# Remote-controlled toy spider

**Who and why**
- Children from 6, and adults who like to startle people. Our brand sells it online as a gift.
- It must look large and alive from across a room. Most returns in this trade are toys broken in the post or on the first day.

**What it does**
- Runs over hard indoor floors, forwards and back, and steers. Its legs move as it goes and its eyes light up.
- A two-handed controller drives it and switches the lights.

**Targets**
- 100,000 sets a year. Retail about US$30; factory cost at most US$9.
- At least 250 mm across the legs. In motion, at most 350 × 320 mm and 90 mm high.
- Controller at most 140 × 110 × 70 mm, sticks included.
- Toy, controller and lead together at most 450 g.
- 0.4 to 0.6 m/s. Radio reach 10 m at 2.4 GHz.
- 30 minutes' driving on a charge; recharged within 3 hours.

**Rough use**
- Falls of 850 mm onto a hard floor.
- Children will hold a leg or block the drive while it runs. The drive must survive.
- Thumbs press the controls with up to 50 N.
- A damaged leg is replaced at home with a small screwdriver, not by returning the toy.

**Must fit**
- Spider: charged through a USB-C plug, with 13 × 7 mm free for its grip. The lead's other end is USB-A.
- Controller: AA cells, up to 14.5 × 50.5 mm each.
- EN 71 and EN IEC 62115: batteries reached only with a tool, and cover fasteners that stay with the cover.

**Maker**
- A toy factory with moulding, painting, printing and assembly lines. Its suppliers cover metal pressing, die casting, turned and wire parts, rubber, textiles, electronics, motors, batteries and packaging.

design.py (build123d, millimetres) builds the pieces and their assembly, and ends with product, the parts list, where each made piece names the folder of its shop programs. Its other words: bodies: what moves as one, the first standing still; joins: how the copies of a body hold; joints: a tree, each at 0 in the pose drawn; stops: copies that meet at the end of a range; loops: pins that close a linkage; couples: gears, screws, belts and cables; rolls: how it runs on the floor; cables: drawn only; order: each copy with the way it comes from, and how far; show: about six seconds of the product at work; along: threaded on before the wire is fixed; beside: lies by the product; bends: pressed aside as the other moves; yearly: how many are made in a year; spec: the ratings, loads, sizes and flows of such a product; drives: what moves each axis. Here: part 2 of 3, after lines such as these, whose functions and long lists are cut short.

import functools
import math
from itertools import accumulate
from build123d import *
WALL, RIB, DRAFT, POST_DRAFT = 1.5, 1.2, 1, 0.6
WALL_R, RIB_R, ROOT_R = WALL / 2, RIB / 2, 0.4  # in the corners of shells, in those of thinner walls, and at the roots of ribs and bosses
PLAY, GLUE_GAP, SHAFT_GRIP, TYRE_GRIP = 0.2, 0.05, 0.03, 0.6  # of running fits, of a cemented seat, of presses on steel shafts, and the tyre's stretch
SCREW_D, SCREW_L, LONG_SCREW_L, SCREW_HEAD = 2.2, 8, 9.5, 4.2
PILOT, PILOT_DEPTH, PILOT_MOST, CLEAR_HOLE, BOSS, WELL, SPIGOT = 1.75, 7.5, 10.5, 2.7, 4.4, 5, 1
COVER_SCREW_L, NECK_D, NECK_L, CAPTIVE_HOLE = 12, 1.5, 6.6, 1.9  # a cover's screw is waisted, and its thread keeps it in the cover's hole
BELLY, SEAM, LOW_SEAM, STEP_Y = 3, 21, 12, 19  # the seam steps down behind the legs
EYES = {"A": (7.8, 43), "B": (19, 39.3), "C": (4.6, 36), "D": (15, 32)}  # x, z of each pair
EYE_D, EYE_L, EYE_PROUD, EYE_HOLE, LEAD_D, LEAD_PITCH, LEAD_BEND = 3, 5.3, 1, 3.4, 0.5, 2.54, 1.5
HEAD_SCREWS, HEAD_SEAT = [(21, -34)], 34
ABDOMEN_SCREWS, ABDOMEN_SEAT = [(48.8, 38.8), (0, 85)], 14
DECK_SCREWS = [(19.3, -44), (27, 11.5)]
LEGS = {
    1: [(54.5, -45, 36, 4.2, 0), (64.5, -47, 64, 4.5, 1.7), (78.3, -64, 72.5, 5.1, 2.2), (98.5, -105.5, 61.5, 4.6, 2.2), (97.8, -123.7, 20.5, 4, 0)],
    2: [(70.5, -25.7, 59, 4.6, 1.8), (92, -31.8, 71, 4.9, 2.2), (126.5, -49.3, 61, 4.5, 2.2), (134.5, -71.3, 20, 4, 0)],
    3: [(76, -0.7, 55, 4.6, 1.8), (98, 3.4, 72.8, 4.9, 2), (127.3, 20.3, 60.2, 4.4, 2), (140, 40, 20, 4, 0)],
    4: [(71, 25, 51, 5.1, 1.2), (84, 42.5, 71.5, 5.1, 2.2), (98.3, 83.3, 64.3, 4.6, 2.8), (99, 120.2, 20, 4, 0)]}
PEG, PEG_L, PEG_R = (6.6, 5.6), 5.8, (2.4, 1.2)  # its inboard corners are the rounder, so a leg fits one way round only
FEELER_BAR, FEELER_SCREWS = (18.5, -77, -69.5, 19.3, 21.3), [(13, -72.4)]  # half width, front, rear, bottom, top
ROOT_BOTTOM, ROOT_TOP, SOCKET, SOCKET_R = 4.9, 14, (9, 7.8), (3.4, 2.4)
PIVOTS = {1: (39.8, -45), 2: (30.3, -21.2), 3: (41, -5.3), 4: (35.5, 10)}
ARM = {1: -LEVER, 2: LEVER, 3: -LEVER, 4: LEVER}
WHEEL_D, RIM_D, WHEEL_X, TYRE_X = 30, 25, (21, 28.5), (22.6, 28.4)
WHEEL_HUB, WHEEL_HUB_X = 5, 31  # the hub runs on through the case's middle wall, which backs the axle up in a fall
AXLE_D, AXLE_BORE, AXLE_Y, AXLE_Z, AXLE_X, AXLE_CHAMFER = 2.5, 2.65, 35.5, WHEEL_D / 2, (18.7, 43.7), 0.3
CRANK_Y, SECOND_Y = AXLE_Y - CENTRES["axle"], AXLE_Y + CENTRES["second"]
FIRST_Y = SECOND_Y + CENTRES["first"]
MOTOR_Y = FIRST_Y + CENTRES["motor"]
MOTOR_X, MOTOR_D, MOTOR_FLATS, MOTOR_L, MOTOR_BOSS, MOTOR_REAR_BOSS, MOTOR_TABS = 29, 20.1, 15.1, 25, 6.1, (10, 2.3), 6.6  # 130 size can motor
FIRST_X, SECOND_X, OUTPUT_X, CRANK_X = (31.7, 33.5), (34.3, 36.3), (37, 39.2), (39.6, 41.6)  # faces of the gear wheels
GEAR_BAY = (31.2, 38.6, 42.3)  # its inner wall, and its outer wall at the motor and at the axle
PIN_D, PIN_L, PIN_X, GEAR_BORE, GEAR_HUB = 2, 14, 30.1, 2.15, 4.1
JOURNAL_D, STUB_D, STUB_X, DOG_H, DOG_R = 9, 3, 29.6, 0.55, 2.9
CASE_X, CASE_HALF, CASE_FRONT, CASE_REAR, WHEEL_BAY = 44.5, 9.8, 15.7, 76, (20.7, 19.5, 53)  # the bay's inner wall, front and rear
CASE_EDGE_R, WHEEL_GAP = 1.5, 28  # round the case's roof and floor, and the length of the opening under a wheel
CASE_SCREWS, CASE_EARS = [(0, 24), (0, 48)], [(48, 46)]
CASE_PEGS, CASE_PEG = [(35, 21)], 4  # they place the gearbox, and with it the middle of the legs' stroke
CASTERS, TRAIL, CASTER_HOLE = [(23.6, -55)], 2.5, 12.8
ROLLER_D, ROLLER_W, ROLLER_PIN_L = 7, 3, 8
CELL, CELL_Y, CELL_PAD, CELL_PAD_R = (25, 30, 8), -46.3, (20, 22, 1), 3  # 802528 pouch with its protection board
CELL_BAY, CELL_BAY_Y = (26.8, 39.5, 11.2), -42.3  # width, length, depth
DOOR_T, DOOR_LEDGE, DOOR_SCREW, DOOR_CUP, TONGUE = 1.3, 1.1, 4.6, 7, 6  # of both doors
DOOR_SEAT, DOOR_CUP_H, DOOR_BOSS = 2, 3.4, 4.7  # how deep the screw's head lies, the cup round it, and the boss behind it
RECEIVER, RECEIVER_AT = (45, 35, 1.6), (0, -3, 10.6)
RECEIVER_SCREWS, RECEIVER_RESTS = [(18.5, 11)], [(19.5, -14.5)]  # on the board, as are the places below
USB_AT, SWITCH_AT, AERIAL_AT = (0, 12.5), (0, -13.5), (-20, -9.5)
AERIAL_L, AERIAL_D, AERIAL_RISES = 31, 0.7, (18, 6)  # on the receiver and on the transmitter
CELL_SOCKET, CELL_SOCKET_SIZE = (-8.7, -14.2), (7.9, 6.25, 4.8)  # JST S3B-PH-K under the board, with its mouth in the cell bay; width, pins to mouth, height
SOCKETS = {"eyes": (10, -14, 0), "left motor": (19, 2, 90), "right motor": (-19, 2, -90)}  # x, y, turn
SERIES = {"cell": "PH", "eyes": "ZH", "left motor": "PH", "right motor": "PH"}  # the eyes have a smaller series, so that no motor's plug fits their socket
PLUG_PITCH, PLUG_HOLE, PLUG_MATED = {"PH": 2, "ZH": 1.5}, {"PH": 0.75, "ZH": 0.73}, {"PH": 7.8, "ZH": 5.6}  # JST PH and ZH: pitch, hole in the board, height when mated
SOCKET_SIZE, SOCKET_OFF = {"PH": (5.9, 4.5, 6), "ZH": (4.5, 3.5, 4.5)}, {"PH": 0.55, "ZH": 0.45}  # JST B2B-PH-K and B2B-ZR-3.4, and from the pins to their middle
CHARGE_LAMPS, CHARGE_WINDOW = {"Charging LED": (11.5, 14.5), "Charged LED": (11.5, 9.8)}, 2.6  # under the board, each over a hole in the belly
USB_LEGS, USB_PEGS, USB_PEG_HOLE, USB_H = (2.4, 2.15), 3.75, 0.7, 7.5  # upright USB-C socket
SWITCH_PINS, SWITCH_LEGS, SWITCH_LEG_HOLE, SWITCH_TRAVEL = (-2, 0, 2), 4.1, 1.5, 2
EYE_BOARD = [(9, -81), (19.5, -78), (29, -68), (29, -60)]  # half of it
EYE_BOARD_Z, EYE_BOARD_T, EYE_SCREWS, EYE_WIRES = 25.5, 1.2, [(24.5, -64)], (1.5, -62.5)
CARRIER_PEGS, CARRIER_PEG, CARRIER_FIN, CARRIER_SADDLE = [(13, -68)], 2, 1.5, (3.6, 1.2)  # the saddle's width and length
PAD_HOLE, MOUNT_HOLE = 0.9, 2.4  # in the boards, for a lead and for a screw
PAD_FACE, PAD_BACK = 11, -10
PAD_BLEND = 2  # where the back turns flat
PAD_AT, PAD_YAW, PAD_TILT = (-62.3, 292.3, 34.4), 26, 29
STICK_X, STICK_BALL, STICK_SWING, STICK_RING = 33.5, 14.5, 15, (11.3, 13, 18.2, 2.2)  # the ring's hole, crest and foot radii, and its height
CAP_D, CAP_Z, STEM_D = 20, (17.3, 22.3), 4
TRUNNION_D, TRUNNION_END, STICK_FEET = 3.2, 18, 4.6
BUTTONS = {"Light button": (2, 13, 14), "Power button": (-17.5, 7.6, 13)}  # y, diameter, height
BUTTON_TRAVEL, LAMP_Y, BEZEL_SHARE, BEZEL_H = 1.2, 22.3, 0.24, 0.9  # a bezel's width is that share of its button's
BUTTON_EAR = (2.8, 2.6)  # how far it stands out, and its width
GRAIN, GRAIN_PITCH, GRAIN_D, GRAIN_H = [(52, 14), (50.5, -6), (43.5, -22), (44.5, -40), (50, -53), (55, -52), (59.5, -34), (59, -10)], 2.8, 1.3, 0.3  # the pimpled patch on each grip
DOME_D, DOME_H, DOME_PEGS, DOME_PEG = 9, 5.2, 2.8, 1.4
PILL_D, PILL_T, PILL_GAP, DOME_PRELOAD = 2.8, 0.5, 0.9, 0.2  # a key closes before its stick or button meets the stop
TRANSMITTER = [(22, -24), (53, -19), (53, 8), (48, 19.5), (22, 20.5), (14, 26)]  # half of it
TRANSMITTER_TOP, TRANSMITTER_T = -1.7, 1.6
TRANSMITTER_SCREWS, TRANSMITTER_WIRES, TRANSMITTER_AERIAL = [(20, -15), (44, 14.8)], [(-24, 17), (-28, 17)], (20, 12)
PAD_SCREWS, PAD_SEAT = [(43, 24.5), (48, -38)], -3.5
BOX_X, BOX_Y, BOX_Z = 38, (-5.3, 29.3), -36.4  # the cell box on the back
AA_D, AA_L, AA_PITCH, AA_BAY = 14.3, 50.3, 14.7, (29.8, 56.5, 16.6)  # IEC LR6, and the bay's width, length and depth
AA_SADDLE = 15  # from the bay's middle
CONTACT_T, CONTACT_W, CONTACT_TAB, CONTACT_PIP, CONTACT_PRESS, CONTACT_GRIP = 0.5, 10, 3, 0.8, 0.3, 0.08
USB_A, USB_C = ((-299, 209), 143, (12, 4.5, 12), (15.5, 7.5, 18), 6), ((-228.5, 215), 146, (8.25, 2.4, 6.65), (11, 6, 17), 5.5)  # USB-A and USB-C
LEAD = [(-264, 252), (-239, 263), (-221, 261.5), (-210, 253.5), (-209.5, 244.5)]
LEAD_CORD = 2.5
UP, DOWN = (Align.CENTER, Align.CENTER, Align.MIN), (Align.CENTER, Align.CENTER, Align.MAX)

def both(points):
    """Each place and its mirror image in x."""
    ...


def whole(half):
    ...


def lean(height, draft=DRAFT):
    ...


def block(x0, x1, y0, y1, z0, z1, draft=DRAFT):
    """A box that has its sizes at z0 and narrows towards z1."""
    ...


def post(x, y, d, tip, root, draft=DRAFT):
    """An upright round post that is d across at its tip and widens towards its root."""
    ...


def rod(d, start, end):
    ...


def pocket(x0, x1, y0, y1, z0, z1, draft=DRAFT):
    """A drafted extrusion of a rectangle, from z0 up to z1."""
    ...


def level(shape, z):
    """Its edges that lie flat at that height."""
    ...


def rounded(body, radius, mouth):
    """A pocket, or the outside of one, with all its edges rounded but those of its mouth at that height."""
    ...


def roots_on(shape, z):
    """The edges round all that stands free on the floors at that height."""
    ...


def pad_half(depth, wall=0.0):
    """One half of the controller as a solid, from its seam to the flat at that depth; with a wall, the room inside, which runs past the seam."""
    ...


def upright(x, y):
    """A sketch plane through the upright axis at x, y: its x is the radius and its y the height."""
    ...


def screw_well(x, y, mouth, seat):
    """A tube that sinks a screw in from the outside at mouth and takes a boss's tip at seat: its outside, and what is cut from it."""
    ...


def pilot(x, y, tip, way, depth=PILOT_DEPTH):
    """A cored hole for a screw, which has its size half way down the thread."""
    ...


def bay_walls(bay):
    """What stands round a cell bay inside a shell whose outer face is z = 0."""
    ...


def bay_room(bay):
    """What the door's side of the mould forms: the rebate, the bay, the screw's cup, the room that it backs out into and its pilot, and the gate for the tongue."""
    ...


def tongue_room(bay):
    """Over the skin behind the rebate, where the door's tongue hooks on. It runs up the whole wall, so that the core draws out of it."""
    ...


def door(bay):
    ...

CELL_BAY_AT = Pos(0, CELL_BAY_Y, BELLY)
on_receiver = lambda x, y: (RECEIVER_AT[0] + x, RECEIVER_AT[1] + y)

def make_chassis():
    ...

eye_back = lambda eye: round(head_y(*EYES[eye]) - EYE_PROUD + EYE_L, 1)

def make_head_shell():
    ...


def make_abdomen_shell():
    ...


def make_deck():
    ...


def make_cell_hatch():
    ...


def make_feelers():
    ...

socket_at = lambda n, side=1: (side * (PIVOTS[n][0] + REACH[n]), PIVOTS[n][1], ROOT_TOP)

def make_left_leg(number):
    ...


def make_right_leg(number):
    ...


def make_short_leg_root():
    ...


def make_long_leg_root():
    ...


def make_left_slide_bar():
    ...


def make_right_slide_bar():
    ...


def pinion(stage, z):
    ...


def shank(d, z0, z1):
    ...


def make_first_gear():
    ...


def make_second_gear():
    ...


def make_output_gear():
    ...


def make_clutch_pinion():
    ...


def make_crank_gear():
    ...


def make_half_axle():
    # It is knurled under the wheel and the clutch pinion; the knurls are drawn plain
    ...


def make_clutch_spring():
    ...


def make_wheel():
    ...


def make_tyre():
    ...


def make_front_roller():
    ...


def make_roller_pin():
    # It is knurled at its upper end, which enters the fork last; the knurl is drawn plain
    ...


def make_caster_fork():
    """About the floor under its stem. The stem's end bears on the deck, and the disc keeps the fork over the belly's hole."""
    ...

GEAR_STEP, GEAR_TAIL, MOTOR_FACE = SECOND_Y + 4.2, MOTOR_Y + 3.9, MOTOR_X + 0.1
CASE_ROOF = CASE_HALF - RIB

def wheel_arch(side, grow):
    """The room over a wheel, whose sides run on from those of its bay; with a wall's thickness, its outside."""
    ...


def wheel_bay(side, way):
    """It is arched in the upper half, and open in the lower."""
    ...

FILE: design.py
def case_rooms(way):
    """Inside one half of the gear case, lying open side down: the bays of the gears, screws, motors and wheels, and the seats of the motors' bosses, gear pins, axles and cranks."""
    inner, narrow, wide = GEAR_BAY
    side_x, front, rear = WHEEL_BAY
    with BuildPart() as bays:
        with BuildSketch():
            Polygon((inner, CASE_FRONT + 1.3), (wide, CASE_FRONT + 1.3), (wide, GEAR_STEP), (narrow, GEAR_STEP), (narrow, GEAR_TAIL), (inner, GEAR_TAIL), align=None)
            mirror(about=Plane.YZ)
        extrude(amount=CASE_ROOF, taper=DRAFT)
        add([pocket(2.2 - side_x, side_x - 2.2, front, rear, 0, CASE_ROOF), pocket(-MOTOR_FACE, MOTOR_FACE, rear + 1.3, CASE_REAR - 1.3, 0, CASE_ROOF, 0.6), wheel_bay(1, way), wheel_bay(-1, way)])
    seats = [(MOTOR_BOSS + 0.1, MOTOR_X - 1, inner + 1, MOTOR_Y), *[(PIN_D + 0.04, PIN_X - 0.05, PIN_X + PIN_L + 0.1, y) for y in (FIRST_Y, SECOND_Y)],
             (AXLE_BORE, side_x - 3, AXLE_X[1] + PLAY, AXLE_Y), (WHEEL_HUB + PLAY, MOTOR_X - 1, inner + 1, AXLE_Y),
             (STUB_D + PLAY, MOTOR_X - 1, inner + 1, CRANK_Y), (JOURNAL_D + PLAY, wide - 1, CASE_X + 1, CRANK_Y)]
    return [*[rounded(bay, RIB_R, 0) for bay in bays.solids()], *[rod(d, (side * x0, y, 0), (side * x1, y, 0)) for side in (1, -1) for d, x0, x1, y in seats]]


def gear_case(way):
    """One half, lying open side down; the halves meet at z = 0, in the plane of all shafts. way: 1 the upper, -1 the lower."""
    inner, narrow, _ = GEAR_BAY
    nooks = [(MOTOR_FACE - RIB, WHEEL_BAY[1] - 1.3), (narrow + 1.3, GEAR_STEP + 1.3), (inner, GEAR_TAIL + 1.3)]
    corners = [(MOTOR_FACE - RIB, CASE_FRONT), (CASE_X, CASE_FRONT), (CASE_X, GEAR_STEP + 1.3), (narrow + 1.3, GEAR_TAIL + 1.3), (inner, CASE_REAR)]
    with BuildPart() as case:
        with BuildSketch() as plan:
            Polygon(*whole([nooks[0], *corners[:3], nooks[1], corners[3], nooks[2], corners[4]]), align=None)
            for places, radius in ((nooks, RIB_R), (corners, RIB_R + RIB)):
                fillet([plan.vertices().sort_by_distance(at)[0] for at in both(places)], radius)
        extrude(amount=CASE_HALF, taper=DRAFT)
        fillet(level(case, CASE_HALF), CASE_EDGE_R)
        if way > 0:
            add([rounded(wheel_arch(side, RIB), RIB_R + RIB, CASE_HALF - 1) for side in (1, -1)])
            fillet(roots_on(case, CASE_HALF), RIB_R)
        for side in (1, -1):  # pads round the ends of the axles and pins
            add([block(side * narrow, side * (CASE_X + proud), y - 2.5, y + 2.5, 0, 2.4) for y, proud in ((AXLE_Y, 0.45), (SECOND_Y, 0.8), (FIRST_Y, 0.8))])
        with BuildSketch():
            for x, y in both(CASE_EARS):
                with Locations((x - math.copysign(1.2, x), y)):
                    SlotCenterToCenter(2.4, 6)
        extrude(amount=WALL)
        add(case_rooms(way), mode=Mode.SUBTRACT)
        for side in (1, -1):  # ribs that bear on the motor's flats, and on its end cap beside the rear boss
            add([block(side * x, side * (x + RIB), MOTOR_Y - 6, MOTOR_Y + 6, CASE_HALF - 0.5, MOTOR_FLATS / 2 + 0.05) for x in (11, 24)])
            add(block(side * (MOTOR_X - MOTOR_L - 1.4), side * (MOTOR_X - MOTOR_L - 0.05), MOTOR_Y - 5, MOTOR_Y + 5, CASE_HALF - 0.5, MOTOR_REAR_BOSS[0] / 2 + 0.3))
        # the upper half has collars that centre it on the lower half's bosses
        add([post(x, y, BOSS + 2.3, CASE_ROOF - 2, CASE_HALF - 0.5) if way > 0 else post(x, y, BOSS, -CASE_ROOF, CASE_HALF - 0.5, 0.6) for x, y in CASE_SCREWS])
        fillet(roots_on(case, CASE_ROOF), ROOT_R)
        add([post(x, y, CLEAR_HOLE, 0, WALL, 0) for x, y in both(CASE_EARS)], mode=Mode.SUBTRACT)
    return case.part


def make_lower_gear_case():
    with BuildPart() as case:
        add(gear_case(-1).mirror(Plane.XY))
        add([pilot(x, y, CASE_ROOF, -1, PILOT_MOST) for x, y in CASE_SCREWS], mode=Mode.SUBTRACT)
        left, right = both(CASE_PEGS)
        with BuildSketch(Plane.XY.offset(-CASE_HALF)):  # a hole and a slot for the chassis' pegs
            with Locations(left):
                Circle(CASE_PEG / 2 + 0.05)
            with Locations(right):
                SlotCenterToCenter(0.8, CASE_PEG + 0.1)
        extrude(amount=RIB, mode=Mode.SUBTRACT)
    return case.part


def make_upper_gear_case():
    with BuildPart() as case:
        add(gear_case(1))
        for x, y in CASE_SCREWS:
            add([post(x, y, BOSS + 0.1, CASE_ROOF, CASE_ROOF - 2.5, 3), post(x, y, CLEAR_HOLE, 0, CASE_HALF, 0)], mode=Mode.SUBTRACT)
        with BuildSketch(Plane.XY.offset(CASE_HALF)):  # for the motors' leads
            with Locations((0, MOTOR_Y)):
                RectangleRounded(4.8, 17.5, 1)
        extrude(amount=-RIB - ROOT_R, mode=Mode.SUBTRACT)
    return case.part


# Boards

def board(points, thickness, holes):
    with BuildPart() as bare:
        with BuildSketch() as shape:
            Polygon(*points, align=None)
            for x, y, d in holes:
                with Locations((x, y)):
                    Circle(d / 2, mode=Mode.SUBTRACT)
        extrude(amount=thickness)
    return bare.part


def receiver_outline():
    x, y = RECEIVER[0] / 2, RECEIVER[1] / 2
    return whole([(x - 1, -y), (x, 1 - y), (x, y - 1), (x - 1, y)])


def poles(series, count=2):
    """Where the pins of a JST plug lie along its row."""
    return [PLUG_PITCH[series] * (n - (count - 1) / 2) for n in range(count)]


def socket_pins(name):
    """From pin 1 on, on the receiver; the cell's third pin is its thermistor's."""
    x, y, turn, count = (*CELL_SOCKET, 180, 3) if name == "cell" else (*SOCKETS[name], 2)
    return [(x + way * math.cos(math.radians(turn)), y + way * math.sin(math.radians(turn))) for way in poles(SERIES[name], count)]


def make_receiver_board():
    (ux, uy), (sx, sy) = USB_AT, SWITCH_AT
    holes = [(*at, MOUNT_HOLE) for at in both(RECEIVER_SCREWS)] + [(*at, PLUG_HOLE[series]) for name, series in SERIES.items() for at in socket_pins(name)] + [(*AERIAL_AT, PAD_HOLE)]
    holes += [(ux + x, uy + way * y, 0.7) for x, y in both([USB_LEGS]) for way in (1, -1)] + [(ux + way * USB_PEGS, uy, USB_PEG_HOLE) for way in (1, -1)]
    holes += [(sx + x, sy, PAD_HOLE) for x in SWITCH_PINS] + [(sx + way * SWITCH_LEGS, sy, SWITCH_LEG_HOLE) for way in (1, -1)]
    holes += [(x + way * LEAD_PITCH / 2, y, PAD_HOLE) for x, y in CHARGE_LAMPS.values() for way in (1, -1)]
    return board(receiver_outline(), RECEIVER[2], holes)


def eye_pads():
    """Where each lamp stands on the eye board."""
    return [(eye, x, eye_back(eye) + LEAD_BEND) for eye, at in EYES.items() for x, _ in both([at])]


def make_eye_board():
    holes = [(*at, MOUNT_HOLE) for at in both(EYE_SCREWS)] + [(*at, PAD_HOLE) for at in both([EYE_WIRES])] + [(*at, CARRIER_PEG + 0.1) for at in both(CARRIER_PEGS)]
    return board(whole(EYE_BOARD), EYE_BOARD_T, holes + [(x + way * LEAD_PITCH / 2, y, PAD_HOLE) for _, x, y in eye_pads() for way in (1, -1)])


def make_eye_carrier():
    """It lies on the eye board. Each lamp rests in a saddle, and bears with its back on a fin between its leads."""
    wide, long = CARRIER_SADDLE
    with BuildPart() as carrier:
        with BuildSketch():
            Polygon(*whole(EYE_BOARD), align=None)
            with Locations((0, EYE_WIRES[1] - 2.5)):  # open over the board's leads
                RectangleRounded(34, 10, 2, align=(Align.CENTER, Align.MIN), mode=Mode.SUBTRACT)
        extrude(amount=WALL)
        for eye, x, _ in eye_pads():
            back, high = eye_back(eye), EYES[eye][1] - EYE_BOARD_Z - EYE_BOARD_T
            add([block(x - wide / 2, x + wide / 2, back - long, back - 0.1, high - 0.9, WALL, -POST_DRAFT),
                 block(x - CARRIER_FIN / 2, x + CARRIER_FIN / 2, back - long / 2, back + max(2.5, 0.28 * high), WALL, high + 0.8, POST_DRAFT)])
            add(rod(EYE_D, (x, back - 3, high), (x, back, high)), mode=Mode.SUBTRACT)
        for x, y in both(EYE_SCREWS):  # half collars, which stop on the head's bosses when the lamps are home
            add(post(x, y, BOSS + 2.6, WALL + 2, WALL) & block(x - 5, x + 5, y + 0.3, y + 5, 0, 5, 0))
            add([post(x, y, BOSS + 0.1, WALL, WALL + 3), post(x, y, CLEAR_HOLE, 0, WALL, 0)], mode=Mode.SUBTRACT)
        add([post(x, y, CARRIER_PEG, -EYE_BOARD_T - 0.4, 0, 0) for x, y in both(CARRIER_PEGS)])
        chamfer(carrier.edges().group_by(Axis.Z)[0], 0.4)
        add([post(x + way * (LEAD_PITCH / 2 + 0.05), y, 1.1, 0, WALL, 0) for _, x, y in eye_pads() for way in (1, -1)], mode=Mode.SUBTRACT)
    return carrier.part


BUTTON_YS = [y for y, _, _ in BUTTONS.values()]
MATS = [(-STICK_X, 0, 0, 2 * STICK_FEET), (STICK_X, 0, 90, 2 * STICK_FEET), (0, sum(BUTTON_YS) / 2, 0, BUTTON_YS[0] - BUTTON_YS[1])]  # x, y, turn, pitch of the domes
DOMES = [(x - way * pitch / 2 * bool(turn), y + way * pitch / 2 * (not turn)) for x, y, turn, pitch in MATS for way in (1, -1)]


def dome_pegs():
    return [(x + way * DOME_PEGS * (not turn), y + way * DOME_PEGS * bool(turn)) for x, y, turn, _ in MATS for way in (1, -1)]


def make_transmitter_board():
    holes = [(*at, MOUNT_HOLE) for at in both(TRANSMITTER_SCREWS)] + [(*at, PAD_HOLE) for at in (*TRANSMITTER_WIRES, TRANSMITTER_AERIAL, *both([(LEAD_PITCH / 2, LAMP_Y)]))]
    return board(whole(TRANSMITTER), TRANSMITTER_T, holes + [(*at, DOME_PEG - 0.1) for at in dome_pegs()])


def make_cell_pad():
    with BuildPart() as pad:
        with BuildSketch():
            RectangleRounded(*CELL_PAD[:2], CELL_PAD_R)
        extrude(amount=CELL_PAD[2])
    return pad.part


# Hand controller

AA_BAY_AT = Pos(0, sum(BOX_Y) / 2, BOX_Z) * Rot(Z=90)
STICKS = [(-STICK_X, 0), (STICK_X, 90)]  # x, and the turn of the trunnions from the x axis
AA_Z = AA_BAY[2] - AA_D / 2 - 0.3  # the cells' axes in their bay


def grain():
    """The pimples on both grips, in staggered rows."""
    patch, skin = Face(Wire.make_polygon(GRAIN)), pad_half(PAD_FACE)
    places = [(GRAIN_PITCH * (i + j % 2 / 2), GRAIN_PITCH * 0.866 * j) for i in range(14, 23) for j in range(-23, 7)]
    tops = [(x, y, max(at.Z for at, _ in skin.find_intersection_points(Axis((x, y, 0), (0, 0, 1))))) for x, y in places if patch.is_inside((x, y, 0))]
    return [post(x, y, GRAIN_D - 0.4, z + GRAIN_H, z - 0.9, 12) for x, y, z in both(tops)]


def make_front_shell():
    hole, crest, foot, high = STICK_RING
    under = PAD_FACE - WALL
    with BuildPart() as shell:
        add([pad_half(PAD_FACE), *grain()])
        add(pad_half(PAD_FACE, WALL), mode=Mode.SUBTRACT)
        for x, turn in STICKS:
            with BuildSketch(upright(x, 0)):
                with BuildLine():
                    Spline((foot, PAD_FACE), (foot - 2.2, PAD_FACE + 0.2 * high), (crest + 1.2, PAD_FACE + 0.72 * high), (crest - 0.6, PAD_FACE + high), (hole - 0.6, PAD_FACE + 0.4 * high))
                    Polyline((hole - 0.6, PAD_FACE + 0.4 * high), (hole - 0.6, PAD_FACE - 0.5), (foot, PAD_FACE - 0.5), (foot, PAD_FACE))
                make_face()
            revolve(axis=Axis((x, 0, 0), (0, 0, 1)))
            # forks for the trunnions, which the board closes
            for way in (0, 180):
                at = Pos(x, 0) * Rot(Z=turn + way)
                add(at * block(STICK_BALL + 0.4, TRUNNION_END - 0.8, -3.1, 3.1, TRANSMITTER_TOP, under + 0.5, -0.6))
                add([at * rod(TRUNNION_D + PLAY, (STICK_BALL, 0, 0), (TRUNNION_END, 0, 0)), at * block(STICK_BALL, TRUNNION_END, -(TRUNNION_D + PLAY) / 2, (TRUNNION_D + PLAY) / 2, 0, -3, 0)], mode=Mode.SUBTRACT)
            with Locations((x, 0, 0)):
                Sphere(STICK_BALL + 0.3, arc_size1=5, mode=Mode.SUBTRACT)
                Cylinder(hole, 20, align=UP, mode=Mode.SUBTRACT)
        for y, d, _ in BUTTONS.values():  # a bezel that blends into the face, a guide under it, and two pairs of ribs that key the button's ears
            r, wide, (ear, ear_w) = d / 2, BEZEL_SHARE * d, BUTTON_EAR
            with BuildSketch(upright(0, y)):
                with BuildLine():
                    ThreePointArc((r + wide, PAD_FACE), (r + 0.3 + wide / 2, PAD_FACE + 0.32 * BEZEL_H), (r + 0.6, PAD_FACE + BEZEL_H))
                    Polyline((r + 0.6, PAD_FACE + BEZEL_H), (0, PAD_FACE + BEZEL_H), (0, PAD_FACE - 0.5), (r + wide, PAD_FACE - 0.5), (r + wide, PAD_FACE))
                make_face()
            revolve(axis=Axis((0, y, 0), (0, 0, 1)))
            gap = ear_w / 2 + PLAY
            add([post(0, y, d + 2.7, under - 1.5, under + 0.3), block(-r - ear - PLAY, r + ear + PLAY, y - gap - RIB, y + gap + RIB, under - 1.5, under + 0.3, 0)])
            add([block(side * (r + 1.4), side * (r + ear + PLAY), y + near, y + near + RIB, under - 1.5, under - 2.9 - BUTTON_TRAVEL, 0) for side in (1, -1) for near in (gap, -gap - RIB)])
            add(post(0, y, d + 0.3, 0, 20, 0), mode=Mode.SUBTRACT)
        add(post(0, LAMP_Y, EYE_D + PLAY, 0, 20, 0), mode=Mode.SUBTRACT)
        bosses = both([(*at, TRANSMITTER_TOP) for at in TRANSMITTER_SCREWS] + [(*at, PAD_SEAT) for at in PAD_SCREWS])
        add([post(x, y, BOSS, tip, under + 0.4, 0.6) for x, y, tip in bosses])
        add([pilot(x, y, tip, 1, under - tip - 0.3) for x, y, tip in bosses], mode=Mode.SUBTRACT)
    return shell.part


def pad_wells():
    return [screw_well(x, y, PAD_BACK, PAD_SEAT) for x, y in both(PAD_SCREWS)]


def cell_box(wall=0.0):
    with BuildPart() as box:
        with BuildSketch(Plane.XY.offset(BOX_Z + wall)):
            with Locations((0, sum(BOX_Y) / 2)):
                RectangleRounded(2 * (BOX_X - wall), BOX_Y[1] - BOX_Y[0] - 2 * wall, 5 - wall)
        extrude(amount=-3 - BOX_Z, taper=-DRAFT)
    return box.part


def contact_places():
    """In the bay: the plus and the minus contact at the tongue's end, then the link at the screw's end; each faces its local -y."""
    end = AA_BAY[1] / 2 - 0.2
    return [Pos(AA_PITCH / 2, end, AA_Z), Pos(-AA_PITCH / 2, end, AA_Z), Pos(0, -end, AA_Z) * Rot(Z=180)]


def pad_back(wall=0.0):
    """The back half, blended into its flat."""
    half = pad_half(PAD_BACK, wall)
    return half.fillet(PAD_BLEND, level(half, PAD_BACK + wall))


def back_room():
    """Inside the back shell and its cell box, round the outside of the bay."""
    width, length, depth = AA_BAY
    with BuildPart() as bay:
        add(AA_BAY_AT * pocket(-width, width, -length / 2 - WALL, length / 2 + WALL, 0, depth + WALL, 0.6))
        fillet(bay.edges().group_by(Axis.Z)[-1].filter_by(Axis.Y), RIB_R + WALL)
    with BuildPart() as room:
        add(cell_box(WALL))
        add(bay.part, mode=Mode.SUBTRACT)
        fillet(room.edges(Select.NEW) + level(room, BOX_Z + WALL), WALL_R)
        add(pad_back(WALL))
        fillet(room.edges(Select.NEW), WALL)
    return room.part


def make_back_shell():
    width, length, depth = AA_BAY
    with BuildPart() as shell:
        add([pad_back(), cell_box()])
        fillet(shell.edges(Select.NEW), WALL_R)
        add(back_room(), mode=Mode.SUBTRACT)
        add(AA_BAY_AT * bay_walls(AA_BAY) & cell_box(WALL / 2))
        add([tube & pad_half(PAD_BACK, WALL / 2) for tube, _ in pad_wells()])
        fillet(roots_on(shell, PAD_BACK + WALL).filter_by(GeomType.CIRCLE).filter_by(lambda edge: edge.is_closed), ROOT_R)
        add([AA_BAY_AT * bay_room(AA_BAY), *[cut for _, cuts in pad_wells() for cut in cuts]], mode=Mode.SUBTRACT)
        add(AA_BAY_AT * tongue_room(AA_BAY), mode=Mode.SUBTRACT)
        add([AA_BAY_AT * block(-width / 2 - 0.3, width / 2 + 0.3, y - WALL / 2, y + WALL / 2, depth + 0.3, depth - 4) for y in (-AA_SADDLE, AA_SADDLE)])  # saddles for the cells
        fillet([edge for edge in shell.edges(Select.NEW) if edge.center().Z > BOX_Z + depth - 3.9], ROOT_R)
        add([AA_BAY_AT * rod(AA_D + 0.3, (x, -AA_SADDLE - 2, AA_Z), (x, AA_SADDLE + 2, AA_Z)) for x in (AA_PITCH / 2, -AA_PITCH / 2)], mode=Mode.SUBTRACT)
        add([AA_BAY_AT * at * block((CONTACT_GRIP - CONTACT_TAB) / 2, (CONTACT_TAB - CONTACT_GRIP) / 2, -CONTACT_T, 0, 5, 12, 0) for at in contact_places()], mode=Mode.SUBTRACT)  # slots that grip the contacts' tabs
    return shell.part


def make_battery_door():
    with BuildPart() as lid:
        add(door(AA_BAY))
    return lid.part


def under_rocker():
    """What is cut off a rocker's rim; at the end of the stick's swing the slope lands flat on the board."""
    flat = -TRANSMITTER_TOP / math.sin(math.radians(STICK_SWING))
    rise = lean(30 - flat, STICK_SWING)
    with BuildPart() as cut:
        with BuildSketch(Plane.YZ):
            Polygon((-30, -30), (30, -30), (30, rise), (flat, 0), (-flat, 0), (-30, rise), align=None)
        extrude(amount=30, both=True)
    return cut.part


def make_stick_rocker():
    """Its trunnions lie along x."""
    foot = TRANSMITTER_TOP + DOME_H - DOME_PRELOAD
    with BuildPart() as rocker:
        Sphere(STICK_BALL, rotation=(0, 0, 45))
        Sphere(STICK_BALL - WALL, rotation=(0, 0, 45), mode=Mode.SUBTRACT)
        add(under_rocker(), mode=Mode.SUBTRACT)
        add([rod(TRUNNION_D, (way * (STICK_BALL - WALL + 0.2), 0, 0), (way * TRUNNION_END, 0, 0)) for way in (1, -1)])
        inside = Solid.make_sphere(STICK_BALL - WALL / 2)
        add([post(0, way * STICK_FEET, 2.4, foot, STICK_BALL) & inside for way in (1, -1)])
        fillet([edge for edge in rocker.edges().filter_by(GeomType.CIRCLE) if abs(edge.center().Z - foot) < 1e-6], 0.9)
        add([post(0, 0, STEM_D + 1.8, CAP_Z[0], STICK_BALL - 1), post(0, 0, STEM_D - GLUE_GAP, CAP_Z[1] - 2.4, CAP_Z[0], 0)])
        chamfer(rocker.edges().group_by(Axis.Z)[-1], 0.3)
        add(post(0, 0, 1.8, CAP_Z[1] - 3.6, STICK_BALL - 2, 2), mode=Mode.SUBTRACT)
    return rocker.part


def make_stick_cap():
    r, high = CAP_D / 2, CAP_Z[1] - CAP_Z[0]
    with BuildPart() as cap:
        with BuildSketch(Plane.XZ):
            with BuildLine():
                ThreePointArc((0, high - 0.9), (2.7, high - 0.75), (5.4, high - 0.3))  # the dish for the thumb, and the ring round it
                Polyline((5.4, high - 0.3), (5.7, high), (7.2, high), (7.5, high - 0.5))
                ThreePointArc((7.5, high - 0.5), (r - 0.8, high - 1.6), (r - 0.1, high - 3.2))
                Polyline((r - 0.1, high - 3.2), (r, 0), (r - 1.3, 0), (r - 1.6, high - 3.2), (6.8, high - 1.7), (3.4, high - 2.1), (3.3, 0), (STEM_D / 2, 0), (STEM_D / 2, high - 2.2), (0, high - 2.2), (0, high - 0.9))
            make_face()
        revolve(axis=Axis.Z)
    return cap.part


def button(name):
    """z = 0 is the top of its flange, which bears under the shell's guide."""
    _, d, top = BUTTONS[name]
    zero = PAD_FACE - WALL - 1.5
    r, top, foot = d / 2, top - zero, TRANSMITTER_TOP + DOME_H - DOME_PRELOAD - zero
    with BuildPart() as key:
        with BuildSketch(Plane.XZ):
            Polygon((0, top - 0.2), (r - 1.6, top - 0.2), (r - 1.4, top), (r - 0.6, top), (r - 0.1, top - 0.5), (r, 0), (r + 1.2, 0), (r + 1.2, -1.1), (r - 1.1, -1.1),
                    (r - 1.25, top - 1.6), (1.4, top - 1.6), (1.25, foot), (0, foot), align=None)
        revolve(axis=Axis.Z)
        leg, (ear, ear_w) = max(r - 0.8, DOME_D / 2 + 0.3), BUTTON_EAR
        for side in (1, -1):  # two ears keep it from turning; under them two legs straddle the mat and land on the board
            add([block(side * r, side * (r + ear), -ear_w / 2, ear_w / 2, 0, -1.1, 0), block(side * leg, side * (leg + 1.3), -ear_w / 2, ear_w / 2, -1.1, TRANSMITTER_TOP + BUTTON_TRAVEL - zero)])
    return key.part


def make_light_button():
    return button("Light button")


def make_power_button():
    return button("Power button")


def key_mat(pitch):
    """Two domes on a base; each folds down until the carbon pill under its plunger bridges the pads on the board."""
    with BuildPart() as mat:
        with BuildSketch():
            SlotCenterToCenter(pitch, DOME_D, rotation=90)
            with Locations((0, pitch / 2), (0, -pitch / 2)):
                Circle(3, mode=Mode.SUBTRACT)
        extrude(amount=1)
        for y in (pitch / 2, -pitch / 2):
            with BuildSketch(upright(0, y)):
                Polygon((2.8, 0), (3.3, 0), (3.3, 1), (2.1, 2.7), (2, DOME_H), (0, DOME_H), (0, PILL_GAP + PILL_T), (PILL_D / 2, PILL_GAP + PILL_T), (1.5, 2.4), (2.8, 0.6), align=None)
            revolve(axis=Axis((0, y, 0), (0, 0, 1)))
        with Locations((DOME_PEGS, 0), (-DOME_PEGS, 0)):
            Cylinder(DOME_PEG / 2, TRANSMITTER_T + 0.4, align=DOWN)
    return mat.part


def make_stick_mat():
    return key_mat(MATS[0][3])


def make_button_mat():
    return key_mat(MATS[2][3])


# Bought parts

def screw_blank(shank_outline):
    with BuildPart() as screw:
        with BuildSketch(Plane.XZ):
            Polygon(*shank_outline, (SCREW_HEAD / 2, 0), (SCREW_HEAD / 2, 1.06), (1.4, 1.83), (0, 1.83), align=None)
        revolve(axis=Axis.Z)
        add([block(-1.1, 1.1, -0.25, 0.25, 2, 0.9, 0).rotate(Axis.Z, turn) for turn in (0, 90)], mode=Mode.SUBTRACT)
    return screw.part


def make_screw(length=SCREW_L):
    return screw_blank([(0, -length), (0.2, -length), (SCREW_D / 2, 1.76 - length), (SCREW_D / 2, 0)])


def make_cover_screw():
    """Its tip is blunt, and its neck long enough for the thread to leave the boss while the cover stays shut."""
    return screw_blank([(0, -COVER_SCREW_L), (NECK_D / 2, -COVER_SCREW_L), (SCREW_D / 2, 0.8 - COVER_SCREW_L), (SCREW_D / 2, -NECK_L), (NECK_D / 2, -NECK_L), (NECK_D / 2, 0)])


def make_pin():
    with BuildPart() as pin:
        Cylinder(PIN_D / 2, PIN_L, align=UP)
        chamfer(pin.edges().filter_by(GeomType.CIRCLE), 0.2)
    return pin.part


def make_motor():
    with BuildPart() as motor:
        for less, length in ((0, MOTOR_L - 5), (1, MOTOR_L)):  # the can, and its plastic end cap
            with BuildSketch():
                Circle((MOTOR_D - less) / 2)
                Rectangle(MOTOR_D + 1, MOTOR_FLATS - less, mode=Mode.INTERSECT)
            extrude(amount=-length)
        fillet(motor.faces().sort_by(Axis.Z)[-1].edges(), 0.9)
        add([shank(MOTOR_BOSS, 0, 1.6), shank(MOTOR_REAR_BOSS[0], -MOTOR_L - MOTOR_REAR_BOSS[1], -MOTOR_L)])
        add(shank(PIN_D + 0.04, -2.6, 2), mode=Mode.SUBTRACT)
        with Locations((MOTOR_TABS, 0, -MOTOR_L), (-MOTOR_TABS, 0, -MOTOR_L)):
            Box(0.4, 2, 3, align=DOWN)
    return motor.part


def make_motor_shaft():
    with BuildPart() as shaft:
        add(shank(PIN_D, -2.5, 9))
        chamfer(shaft.edges().group_by(Axis.Z)[-1], 0.2)
    return shaft.part


def make_motor_pinion():
    with BuildPart() as gear:
        extrude(pinion("motor", 0), 4)
        add(shank(PIN_D - SHAFT_GRIP, 0, 4), mode=Mode.SUBTRACT)
        chamfer(gear.edges().group_by(Axis.Z)[0].sort_by(SortBy.LENGTH)[-1], 0.3)
    return gear.part


def make_cell():
    width, length, thick = CELL
    with BuildPart() as cell:
        with Locations((0, -2, 0)):
            Box(width, length - 4, thick, align=DOWN)
        fillet(cell.edges().filter_by(Axis.Y), 1.8)
        with Locations((0, length / 2 - 2, -0.6)):  # the protection board under its tape
            Box(width - 4, 4, thick - 1.2, align=DOWN)
    return cell.part


def lamp_body():
    """A 3 mm lamp without a flange, pointing to +z."""
    with BuildPart() as lamp:
        Cylinder(EYE_D / 2, EYE_L, align=UP)
        fillet(lamp.edges().group_by(Axis.Z)[-1], EYE_D / 2 - 0.05)
    return lamp.part


def make_eye_lamp(eye):
    """It points to -y from its back; its leads are bent down into the board."""
    drop = EYES[eye][1] - EYE_BOARD_Z + 0.8
    with BuildPart() as lamp:
        add(lamp_body().rotate(Axis.X, 90))
        for way in (1, -1):
            with BuildSketch(Plane.YZ.offset(way * (LEAD_PITCH - 0.3) / 2)):
                t = LEAD_D / 2
                Polygon((-0.5, -t), (LEAD_BEND - t, -t), (LEAD_BEND - t, -drop), (LEAD_BEND + t, -drop), (LEAD_BEND + t, t), (-0.5, t), align=None)
            extrude(amount=0.2, both=True)
    return lamp.part


def upright_lamp(leads):
    with BuildPart() as lamp:
        add(lamp_body())
        with Locations(*both([((LEAD_PITCH - 0.3) / 2, 0)])):
            Box(0.4, LEAD_D, leads, align=DOWN)
    return lamp.part


def make_pilot_lamp():
    return upright_lamp(PAD_FACE + EYE_PROUD - EYE_L - TRANSMITTER_TOP + TRANSMITTER_T + 0.8)


def make_charge_lamp():
    return upright_lamp(RECEIVER[2] + 0.8)


def make_aerial(rise):
    """A quarter wave of stiff wire, bent over towards +x."""
    with BuildPart() as aerial:
        with BuildLine(Plane.XZ) as course:
            FilletPolyline((0, -2.4), (0, rise), (AERIAL_L - rise, rise), radius=2.5)
        with BuildSketch(Plane.XY.offset(-2.4)):
            Circle(AERIAL_D / 2)
        sweep(path=course.line)
    return aerial.part


def plug_nose(series, count=2, tight=0.0):
    wide, deep, _ = SOCKET_SIZE[series]
    with BuildSketch() as nose:
        with Locations((0, -SOCKET_OFF[series])):
            Rectangle(wide - 1 + (count - 2) * PLUG_PITCH[series] + tight, deep - 1 + tight)
        with Locations((0, deep / 2 - 0.5 - SOCKET_OFF[series])):  # the key
            Rectangle(1.2, 1)
    return nose.sketch


def make_socket(series):
    with BuildPart() as socket:
        with Locations((0, -SOCKET_OFF[series])):
            Box(*SOCKET_SIZE[series], align=UP)
        extrude(plug_nose(series).moved(Pos(Z=1.5)), 5, mode=Mode.SUBTRACT)
        with Locations(*[(x, 0) for x in poles(series)]):
            Cylinder(0.3, 2.6, align=DOWN)
    return socket.part


PLUG_IN_CELL_SOCKET = Pos(0, 6 - CELL_SOCKET_SIZE[1], 2.95) * Rot(X=90)


def make_cell_socket():
    """It lies on the board, with its mouth towards -y."""
    wide, long, high = CELL_SOCKET_SIZE
    with BuildPart() as socket:
        add(block(-wide / 2, wide / 2, -long, 1.35, 0, high, 0))
        extrude(plug_nose(SERIES["cell"], 3).moved(PLUG_IN_CELL_SOCKET * Pos(Z=1.5)), 5, dir=(0, -1, 0), mode=Mode.SUBTRACT)
        with Locations(*[(x, 0) for x in poles(SERIES["cell"], 3)]):
            Cylinder(0.3, 3.4, align=DOWN)
    return socket.part


def make_plug(series, count=2):
    wide, deep, high = SOCKET_SIZE[series]
    with BuildPart() as plug:
        extrude(plug_nose(series, count, 0.03).moved(Pos(Z=1.5)), high - 1.4)
        with Locations((0, -SOCKET_OFF[series], high + 0.1)):
            Box(wide - 0.1 + (count - 2) * PLUG_PITCH[series], deep - 0.1, PLUG_MATED[series] - high - 0.1, align=UP)
    return plug.part

def make_usb_socket():
    with BuildPart() as socket:
        with BuildSketch():
            SlotOverall(8.94, 3.16)
        extrude(amount=USB_H)
        Box(2 * USB_LEGS[0] + 0.6, 2 * USB_LEGS[1] + 0.6, 0.6, align=UP)
        with BuildSketch(Plane.XY.offset(USB_H)):
            SlotOverall(8.34, 2.56)
            Rectangle(6.69, 0.7, mode=Mode.SUBTRACT)
        extrude(amount=-6.2, mode=Mode.SUBTRACT)
        with GridLocations(2 * USB_LEGS[0], 2 * USB_LEGS[1], 2, 2):
            Cylinder(0.27, 1.4, align=DOWN)
    return socket.part


def make_switch():
    with BuildPart() as switch:
        Box(8.6, 4.4, 4.5, align=UP)
        with Locations((0, 0, 4.5)):
            Box(2.2 + SWITCH_TRAVEL, 1.7, 2, mode=Mode.SUBTRACT)
        with Locations(*[(x, 0) for x in SWITCH_PINS]):
            Box(0.6, 0.4, 3, align=DOWN)
        with Locations(*both([(SWITCH_LEGS, 0)])):
            Box(0.3, 1.1, 3, align=DOWN)
    return switch.part


def make_switch_lever():
    with BuildPart() as lever:
        with Locations((-SWITCH_TRAVEL / 2, 0, 3.55)):
            Box(2, 1.5, 4.95, align=UP)
    return lever.part


def make_carbon_pill():
    with BuildPart() as pill:
        Cylinder(PILL_D / 2, PILL_T, align=UP)
    return pill.part


def make_aa_cell():
    with BuildPart() as cell:
        Cylinder(AA_D / 2, AA_L - 1.2, align=UP)
        chamfer(cell.edges().filter_by(GeomType.CIRCLE), 0.4)
        Cylinder(2.6, AA_L, align=UP)
    return cell.part


def cell_contact(pips, springs):
    """A plate with its back on y = 0 and a tab through the bay's floor; pips meet the cells' plus, conical springs their minus."""
    places, room = pips + springs, AA_BAY[1] - 0.4 - 2 * CONTACT_T - CONTACT_PIP - AA_L + CONTACT_PRESS
    floor = AA_BAY[2] - AA_Z
    with BuildPart() as contact:
        add([block(min(places) - CONTACT_W / 2, max(places) + CONTACT_W / 2, -CONTACT_T, 0, -4.5, floor - RIB_R, 0), block(-CONTACT_TAB / 2, CONTACT_TAB / 2, -CONTACT_T, 0, 0, floor + WALL + 3, 0)])
        for x in places:
            with Locations(Location((x, -CONTACT_T, 0), (90, 0, 0))):
                if x in pips:
                    Cone(2.4, 1.8, CONTACT_PIP, align=UP)
                else:
                    Cone(4, 2.2, room, align=UP)
                    Cone(3.4, 1.6, room, align=UP, mode=Mode.SUBTRACT)
    return contact.part


def make_usb_shell(plug):
    """It points to +y from the grip's front."""
    _, _, (wide, high, long), _, _ = plug
    corner = 0.5 if high > 3 else 1.15
    with BuildPart() as shell:
        with BuildSketch(Plane.XZ):
            RectangleRounded(wide, high, corner)
        extrude(amount=-long)
        with BuildSketch(Plane.XZ.offset(-long)):
            with Locations((0, high / 4 - 0.15 if high > 3 else 0)):
                Rectangle(*((wide - 0.6, high / 2 - 0.3) if high > 3 else (6.75, 0.9)))
        extrude(amount=0.75 * long, mode=Mode.SUBTRACT)
        if high > 3:
            with Locations(*both([(2.8, long - 6.2, high / 2)])):  # latch windows
                Box(2.3, 2.3, 1, mode=Mode.SUBTRACT)
    return shell.part


plug_at = lambda plug: Pos(*plug[0], plug[3][1] / 2) * Rot(Z=plug[1])


def make_charging_lead():
    """Both grips and the cord between them, about the floor under the USB-A plug."""
    with BuildPart() as lead:
        ends = []
        for plug in (USB_A, USB_C):
            _, _, _, (wide, high, long), relief = plug
            at = Pos(-USB_A[0][0], -USB_A[0][1]) * plug_at(plug)
            with BuildSketch(Plane(at * Plane.XZ.location)):
                RectangleRounded(wide, high, 0.35 * high)
            extrude(amount=long)
            add(at * Solid.make_cone(LEAD_CORD / 2 + 1.2, LEAD_CORD / 2 + 0.6, relief, Plane.XZ.offset(long)))
            ends.append(Plane(at * Plane.XZ.offset(long + relief - 1).location))
        with BuildLine() as course:
            Spline(ends[0].origin, *[(x - USB_A[0][0], y - USB_A[0][1], 3.4) for x, y in LEAD], ends[1].origin, tangents=(ends[0].z_dir, -ends[1].z_dir))
        with BuildSketch(ends[0]):
            Circle(LEAD_CORD / 2)
        sweep(path=course.line)
    return lead.part


# Places. Copy 1 of a pair is on the left (+x), copy 2 on the right.

SIDES = {"left": 1, "right": -1}
FLIP = Rot(Y=180)
shaft_at = lambda side, x, y, z=AXLE_Z: Plane((side * x, y, z), x_dir=(0, 1, 0), z_dir=(side, 0, 0)).location
root_at = lambda n, side: Pos(side * PIVOTS[n][0], PIVOTS[n][1], ROOT_TOP) * Rot(Z=90 - 90 * side)
over_receiver = lambda x, y, turn: Pos(*on_receiver(x, y), RECEIVER_AT[2] + RECEIVER[2]) * Rot(Z=turn)
under_receiver = lambda at: Pos(*on_receiver(*at), RECEIVER_AT[2]) * FLIP
PAD_PLACE = Pos(PAD_AT) * Rot(Z=PAD_YAW) * Rot(X=PAD_TILT)
AA_PLACE = PAD_PLACE * AA_BAY_AT
CELL_PLUG_AT = under_receiver(CELL_SOCKET) * PLUG_IN_CELL_SOCKET
CELL_TOP = BELLY + CELL_BAY[2] - CELL_PAD[2]
AA_END = AA_BAY[1] / 2 - 0.2 - CONTACT_T - CONTACT_PIP
door_screw = lambda bay: Pos(0, -bay[1] / 2 - DOOR_SCREW, DOOR_SEAT) * FLIP
ROLLER_X, ROLLER_Y = CASTERS[0][0], CASTERS[0][1] + TRAIL
point = lambda place, *at: list((place * Pos(*at)).position)
way = lambda place, *along: list((place * Pos(*along)).position - place.position)

SCREWS = {
    "case": [Pos(x, y, AXLE_Z + CASE_HALF) for x, y in CASE_SCREWS],
    "receiver": [over_receiver(x, y, 0) for x, y in both(RECEIVER_SCREWS)],
    "deck": [Pos(x, y, SEAM) for x, y in both(DECK_SCREWS)],
    "feelers": [Pos(x, y, FEELER_BAR[4]) for x, y in both(FEELER_SCREWS)],
    "legs": [Pos(socket_at(n, side)) * Pos(Z=-PEG_L - RIB) * FLIP for n in LEGS for side in SIDES.values()],
    "eyes": [Pos(x, y, EYE_BOARD_Z) * FLIP for x, y in both(EYE_SCREWS)],
    "head": [Pos(x, y, HEAD_SEAT - WALL) * FLIP for x, y in both(HEAD_SCREWS)],
    "abdomen": [Pos(x, y, ABDOMEN_SEAT - WALL) * FLIP for x, y in both(ABDOMEN_SCREWS)],
    "transmitter": [PAD_PLACE * Pos(x, y, TRANSMITTER_TOP - TRANSMITTER_T) * FLIP for x, y in both(TRANSMITTER_SCREWS)],
    "shells": [PAD_PLACE * Pos(x, y, PAD_SEAT - WALL) * FLIP for x, y in both(PAD_SCREWS)]}
screws = lambda group: [f"Screw-{n + 1}" for n, name in enumerate(name for name, places in SCREWS.items() for _ in places) if name == group]
copies = lambda piece, count: [f"{piece}-{n + 1}" for n in range(count)]
root_copy = lambda n, k: f"{'Short' if ARM[n] < 0 else 'Long'} leg root-{k + 2 * (n > 2)}"

if __name__ == "__main__":
    screw, pin, socket, plug = make_screw(), make_pin(), make_socket(SERIES["left motor"]), make_plug(SERIES["left motor"])
    pair = lambda piece, x, y, z=AXLE_Z: [shaft_at(side, x, y, z) * piece for side in SIDES.values()]
    roots = lambda piece, *numbers: [root_at(n, side) * piece for n in numbers for side in SIDES.values()]
    eyes = lambda eye: [Pos(x, eye_back(eye), z) * lamp for lamp in [make_eye_lamp(eye)] for x, z in both([EYES[eye]])]
    sticks = lambda piece, z: [PAD_PLACE * Pos(x, 0, z) * Rot(Z=turn) * piece for x, turn in STICKS]
    plus_at, minus_at, link_at = contact_places()
    assembly = Compound(children=[
        Location() * make_chassis(),  # Chassis-1
        Location() * make_head_shell(),  # Head shell-1
        Location() * make_abdomen_shell(),  # Abdomen shell-1
        Location() * make_deck(),  # Deck-1
        Location() * make_feelers(),  # Feelers-1
        CELL_BAY_AT * make_cell_hatch(),  # Cell hatch-1
        Pos(socket_at(1)) * make_left_leg(1),  # Left leg 1-1
        Pos(socket_at(2)) * make_left_leg(2),  # Left leg 2-1
        Pos(socket_at(3)) * make_left_leg(3),  # Left leg 3-1
        Pos(socket_at(4)) * make_left_leg(4),  # Left leg 4-1
        Pos(socket_at(1, -1)) * make_right_leg(1),  # Right leg 1-1
        Pos(socket_at(2, -1)) * make_right_leg(2),  # Right leg 2-1
        Pos(socket_at(3, -1)) * make_right_leg(3),  # Right leg 3-1
        Pos(socket_at(4, -1)) * make_right_leg(4),  # Right leg 4-1
        *roots(make_short_leg_root(), 1, 3),  # Short leg root
        *roots(make_long_leg_root(), 2, 4),  # Long leg root
        Location() * make_left_slide_bar(),  # Left slide bar-1
        Location() * make_right_slide_bar(),  # Right slide bar-1
        Pos(Z=AXLE_Z) * make_lower_gear_case(),  # Lower gear case-1
        Pos(Z=AXLE_Z) * make_upper_gear_case(),  # Upper gear case-1
        *pair(make_motor(), MOTOR_X, MOTOR_Y),  # Motor
        *pair(make_motor_shaft(), MOTOR_X, MOTOR_Y),  # Motor shaft
        *pair(make_motor_pinion(), FIRST_X[0] - 0.2, MOTOR_Y),  # Motor pinion
        *pair(make_first_gear(), FIRST_X[0], FIRST_Y),  # First gear
        *pair(make_second_gear(), SECOND_X[0], SECOND_Y),  # Second gear
        *pair(make_output_gear(), OUTPUT_X[0], AXLE_Y),  # Output gear
        *pair(make_clutch_pinion(), OUTPUT_X[1], AXLE_Y),  # Clutch pinion
        *pair(make_clutch_spring(), WHEEL_HUB_X, AXLE_Y),  # Clutch spring
        *pair(make_crank_gear(), CRANK_X[0], CRANK_Y),  # Crank gear
        *pair(make_half_axle(), AXLE_X[0], AXLE_Y),  # Half axle
        *pair(make_wheel(), WHEEL_X[0], AXLE_Y),  # Wheel
        *pair(make_tyre(), TYRE_X[0], AXLE_Y),  # Tyre
        *[Pos(at) * fork for fork in [make_caster_fork()] for at in both(CASTERS)],  # Caster fork
        *pair(make_front_roller(), ROLLER_X, ROLLER_Y, ROLLER_D / 2),  # Front roller
        *pair(pin, PIN_X, FIRST_Y),  # Pin
        *pair(pin, PIN_X, SECOND_Y),  # Pin
        *pair(make_roller_pin(), ROLLER_X - ROLLER_PIN_L / 2, ROLLER_Y, ROLLER_D / 2),  # Roller pin
        Pos(RECEIVER_AT) * make_receiver_board(),  # Receiver board-1
        under_receiver(USB_AT) * make_usb_socket(),  # Charging socket-1
        under_receiver(CHARGE_LAMPS["Charging LED"]) * make_charge_lamp(),  # Charging LED-1
        under_receiver(CHARGE_LAMPS["Charged LED"]) * make_charge_lamp(),  # Charged LED-1
        under_receiver(SWITCH_AT) * make_switch(),  # Power switch-1
        under_receiver(SWITCH_AT) * make_switch_lever(),  # Power switch lever-1
        over_receiver(*AERIAL_AT, 0) * make_aerial(AERIAL_RISES[0]),  # Receiver aerial-1
        *[over_receiver(*SOCKETS[f"{side} motor"]) * socket for side in SIDES],  # Lead socket
        over_receiver(*SOCKETS["eyes"]) * make_socket(SERIES["eyes"]),  # Eye lead socket-1
        under_receiver(CELL_SOCKET) * make_cell_socket(),  # Cell socket-1
        *[over_receiver(*SOCKETS[f"{side} motor"]) * plug for side in SIDES],  # Lead plug
        over_receiver(*SOCKETS["eyes"]) * make_plug(SERIES["eyes"]),  # Eye lead plug-1
        CELL_PLUG_AT * make_plug(SERIES["cell"], 3),  # Cell plug-1
        Pos(0, CELL_Y - 2, CELL_TOP) * make_cell_pad(),  # Cell pad-1
        Pos(0, CELL_Y, CELL_TOP) * make_cell(),  # Lithium cell-1
        Pos(Z=EYE_BOARD_Z) * make_eye_board(),  # Eye board-1
        Pos(Z=EYE_BOARD_Z + EYE_BOARD_T) * make_eye_carrier(),  # Eye carrier-1
        *eyes("A"),  # Upper inner eye LED
        *eyes("B"),  # Upper outer eye LED
        *eyes("C"),  # Lower inner eye LED
        *eyes("D"),  # Lower outer eye LED
        PAD_PLACE * make_front_shell(),  # Controller front shell-1
        PAD_PLACE * make_back_shell(),  # Controller back shell-1
        AA_PLACE * make_battery_door(),  # Battery door-1
        *sticks(make_stick_rocker(), 0),  # Stick rocker
        *sticks(make_stick_cap(), CAP_Z[0]),  # Stick cap
        PAD_PLACE * Pos(0, BUTTONS["Light button"][0], PAD_FACE - 2 * WALL) * make_light_button(),  # Light button-1
        PAD_PLACE * Pos(0, BUTTONS["Power button"][0], PAD_FACE - 2 * WALL) * make_power_button(),  # Power button-1
        *sticks(make_stick_mat(), TRANSMITTER_TOP),  # Stick mat
        PAD_PLACE * Pos(*MATS[2][:2], TRANSMITTER_TOP) * make_button_mat(),  # Button mat-1
        *[PAD_PLACE * Pos(x, y, TRANSMITTER_TOP + PILL_GAP) * pill for pill in [make_carbon_pill()] for x, y in DOMES],  # Carbon pill
        PAD_PLACE * Pos(Z=TRANSMITTER_TOP - TRANSMITTER_T) * make_transmitter_board(),  # Transmitter board-1
        PAD_PLACE * Pos(0, LAMP_Y, PAD_FACE + EYE_PROUD - EYE_L) * make_pilot_lamp(),  # Pilot LED-1
        PAD_PLACE * Pos(*TRANSMITTER_AERIAL, TRANSMITTER_TOP) * Rot(Z=180) * make_aerial(AERIAL_RISES[1]),  # Transmitter aerial-1
        AA_PLACE * plus_at * cell_contact([0], []),  # Plus contact-1
        AA_PLACE * minus_at * cell_contact([], [0]),  # Minus contact-1
        AA_PLACE * link_at * cell_contact([AA_PITCH / 2], [-AA_PITCH / 2]),  # Link contact-1
        *[AA_PLACE * Pos(side * AA_PITCH / 2, side * (AA_END - AA_L), AA_Z) * Rot(X=-90 * side) * cell for cell in [make_aa_cell()] for side in (1, -1)],  # AA cell
        *[at * screw for places in SCREWS.values() for at in places],  # Screw
        *[Pos(x, y, AXLE_Z + WALL) * long for long in [make_screw(LONG_SCREW_L)] for x, y in both(CASE_EARS)],  # Long screw
        *[at * captive for captive in [make_cover_screw()] for at in (CELL_BAY_AT * door_screw(CELL_BAY), AA_PLACE * door_screw(AA_BAY))],  # Cover screw
        Pos(*USB_A[0]) * make_charging_lead(),  # Charging lead-1
        plug_at(USB_A) * make_usb_shell(USB_A),  # USB-A plug-1
        plug_at(USB_C) * make_usb_shell(USB_C),  # USB-C plug-1
    ])


# The product's lists

BLACK, GLOSS = "#2b2b2d plastic", "#1c1715 plastic"
made = lambda name, material, finish, **more: {name: {"folder": name.lower().replace(" ", "_"), "material": material, "finish": finish, **more}}
bought = lambda name, what, material, finish, grams, **more: {name: {"bought": what, "material": material, "finish": finish, "grams": grams, **more}}
MOTOR = "small brushed DC motor 130, 3.7 V, 9500 rpm, 1.1 A stall, with 100 nF suppression capacitor"
SWITCH, LED, CORD = "slide switch SPDT, 8.6 x 4.4, 2 mm travel, lever 4", "LED 3 mm red, flangeless, 2 V 20 mA", "charging lead USB-A to USB-C, 5 V 2 A"
EYE_LEDS = {"A": "Upper inner eye LED", "B": "Upper outer eye LED", "C": "Lower inner eye LED", "D": "Lower outer eye LED"}
LEG_NAMES = [f"{side} leg {n}" for side in ("Left", "Right") for n in LEGS]
EYE_COPIES = [copy for name in EYE_LEDS.values() for copy in copies(name, 2)]
CONTACTS, KEY_MATS = ["Plus contact-1", "Minus contact-1", "Link contact-1"], ["Stick mat-1", "Stick mat-2", "Button mat-1"]
PILLS = {mat: copies("Carbon pill", 6)[2 * n:2 * n + 2] for n, mat in enumerate(KEY_MATS)}
TOP_SOCKETS, TOP_PLUGS = [*copies("Lead socket", 2), "Eye lead socket-1"], [*copies("Lead plug", 2), "Eye lead plug-1"]
LEAD_SOCKETS, LEAD_PLUGS = [*TOP_SOCKETS, "Cell socket-1"], [*TOP_PLUGS, "Cell plug-1"]
CHARGE_LEDS = [f"{name}-1" for name in CHARGE_LAMPS]
pieces = {"Screw": {"bought": "TAPPING 2.2x8"}, "Long screw": {"bought": "TAPPING 2.2x9.5"}, "Pin": {"bought": "ISO2338 2x14"}, "AA cell": {"bought": "CELL AA", "grams": 23}}
for piece in (
        *[made(name, "ABS", BLACK) for name in ("Chassis", "Head shell", "Abdomen shell", "Deck", "Cell hatch", "Lower gear case", "Upper gear case", "Wheel", "Eye carrier")],
        *[made(name, "PP", BLACK) for name in ("Feelers", *LEG_NAMES)],
        *[made(name, "acetal (POM)", BLACK) for name in ("Short leg root", "Long leg root", "Left slide bar", "Right slide bar", "Caster fork", "Front roller")],
        *[made(name, "acetal (POM)", "white plastic") for name in ("First gear", "Second gear", "Output gear", "Clutch pinion", "Crank gear")],
        made("Clutch spring", "spring steel", "steel"), *[made(name, "cold-heading steel C10C", "nickel") for name in ("Half axle", "Roller pin")], made("Tyre", "TPE", "black rubber"), made("Cell pad", "foam", "grey foam"),
        *[made(name, "FR4", "green") for name in ("Receiver board", "Eye board", "Transmitter board")],
        *[made(name, "ABS", GLOSS) for name in ("Controller front shell", "Controller back shell", "Battery door", "Stick rocker", "Power button")],
        made("Stick cap", "ABS", "#f5322d plastic"), made("Light button", "ABS", "#0a6ef0 plastic"), *[made(name, "silicone", "grey rubber") for name in ("Stick mat", "Button mat")],
        bought("Motor", MOTOR, "steel", "zinc steel", 16.6), bought("Motor shaft", MOTOR, "steel", "steel", 0.3),
        bought("Motor pinion", "motor pinion, module 0.5, 9 teeth, shift 0.4, 4 long, bore 1.97", "brass C360", "brass", 0.5),
        bought("Cover screw", "captive thread-forming screw 2.2 x 12 for battery covers, waisted to 1.5 over 6.6, blunt, pan head with cross recess", "steel", "zinc steel", 0.4,
               threads=[{"male": True, "d": SCREW_D, "pitch": -0.99, "from": [0, 0, -NECK_L], "to": [0, 0, -COVER_SCREW_L]}]),
        bought("Carbon pill", "conductive carbon pill for key mats, 2.8 x 0.5, 100 ohm", "silicone", "black rubber", 0.004),
        bought("Power switch", SWITCH, "zinc steel", "zinc steel", 0.37), bought("Power switch lever", SWITCH, "pom", "black plastic", 0.04),
        bought("Charging socket", "USB-C socket, upright, 5 V 3 A", "stainless steel 304", "nickel", 0.6),
        bought("Lead socket", "JST PH socket, 2 pins, 2 A", "PA6", "white plastic", 0.15), bought("Lead plug", "JST PH plug, 2 pins, 2 A", "PA6", "white plastic", 0.1),
        bought("Eye lead socket", "JST ZH socket, 2 pins, 1 A", "PA6", "white plastic", 0.08), bought("Eye lead plug", "JST ZH plug, 2 pins, 1 A", "PA6", "white plastic", 0.05),
        bought("Cell socket", "JST PH socket, side entry, 3 pins, 2 A", "PA6", "white plastic", 0.23), bought("Cell plug", "JST PH plug, 3 pins, 2 A", "PA6", "white plastic", 0.14),
        bought("Lithium cell", "lithium polymer pouch cell 802528, 3.7 V, 0.5 Ah, 3 A, with protection board, and a 10 k NTC thermistor (B 3435) on a third lead", "cell in aluminium foil", "aluminium", 11),
        *[bought(name, LED, "epoxy", "#ff2018 plastic", 0.12) for name in (*EYE_LEDS.values(), "Pilot LED", "Charging LED")],
        bought("Charged LED", "LED 3 mm green, flangeless, 2.1 V 20 mA", "epoxy", "#20c040 plastic", 0.12),
        *[bought(f"{name} aerial", "wire aerial for 2.4 GHz, 31 long", "copper", "copper", 0.1) for name in ("Receiver", "Transmitter")],
        bought("Plus contact", "AA battery contact, plus, with barbed solder tab", "steel", "nickel", 0.5),
        bought("Minus contact", "AA battery contact with conical spring, 8 mm free, and barbed solder tab", "spring steel", "nickel", 0.8, flexible=True),
        bought("Link contact", "AA battery contact, double, with conical spring, 8 mm free, and barbed tab", "spring steel", "nickel", 1.4, flexible=True),
        bought("Charging lead", CORD, "pvc, with a copper cable", "black plastic", 7), bought("USB-A plug", CORD, "steel", "nickel", 1.6), bought("USB-C plug", CORD, "steel", "nickel", 0.4)):
    pieces.update(piece)
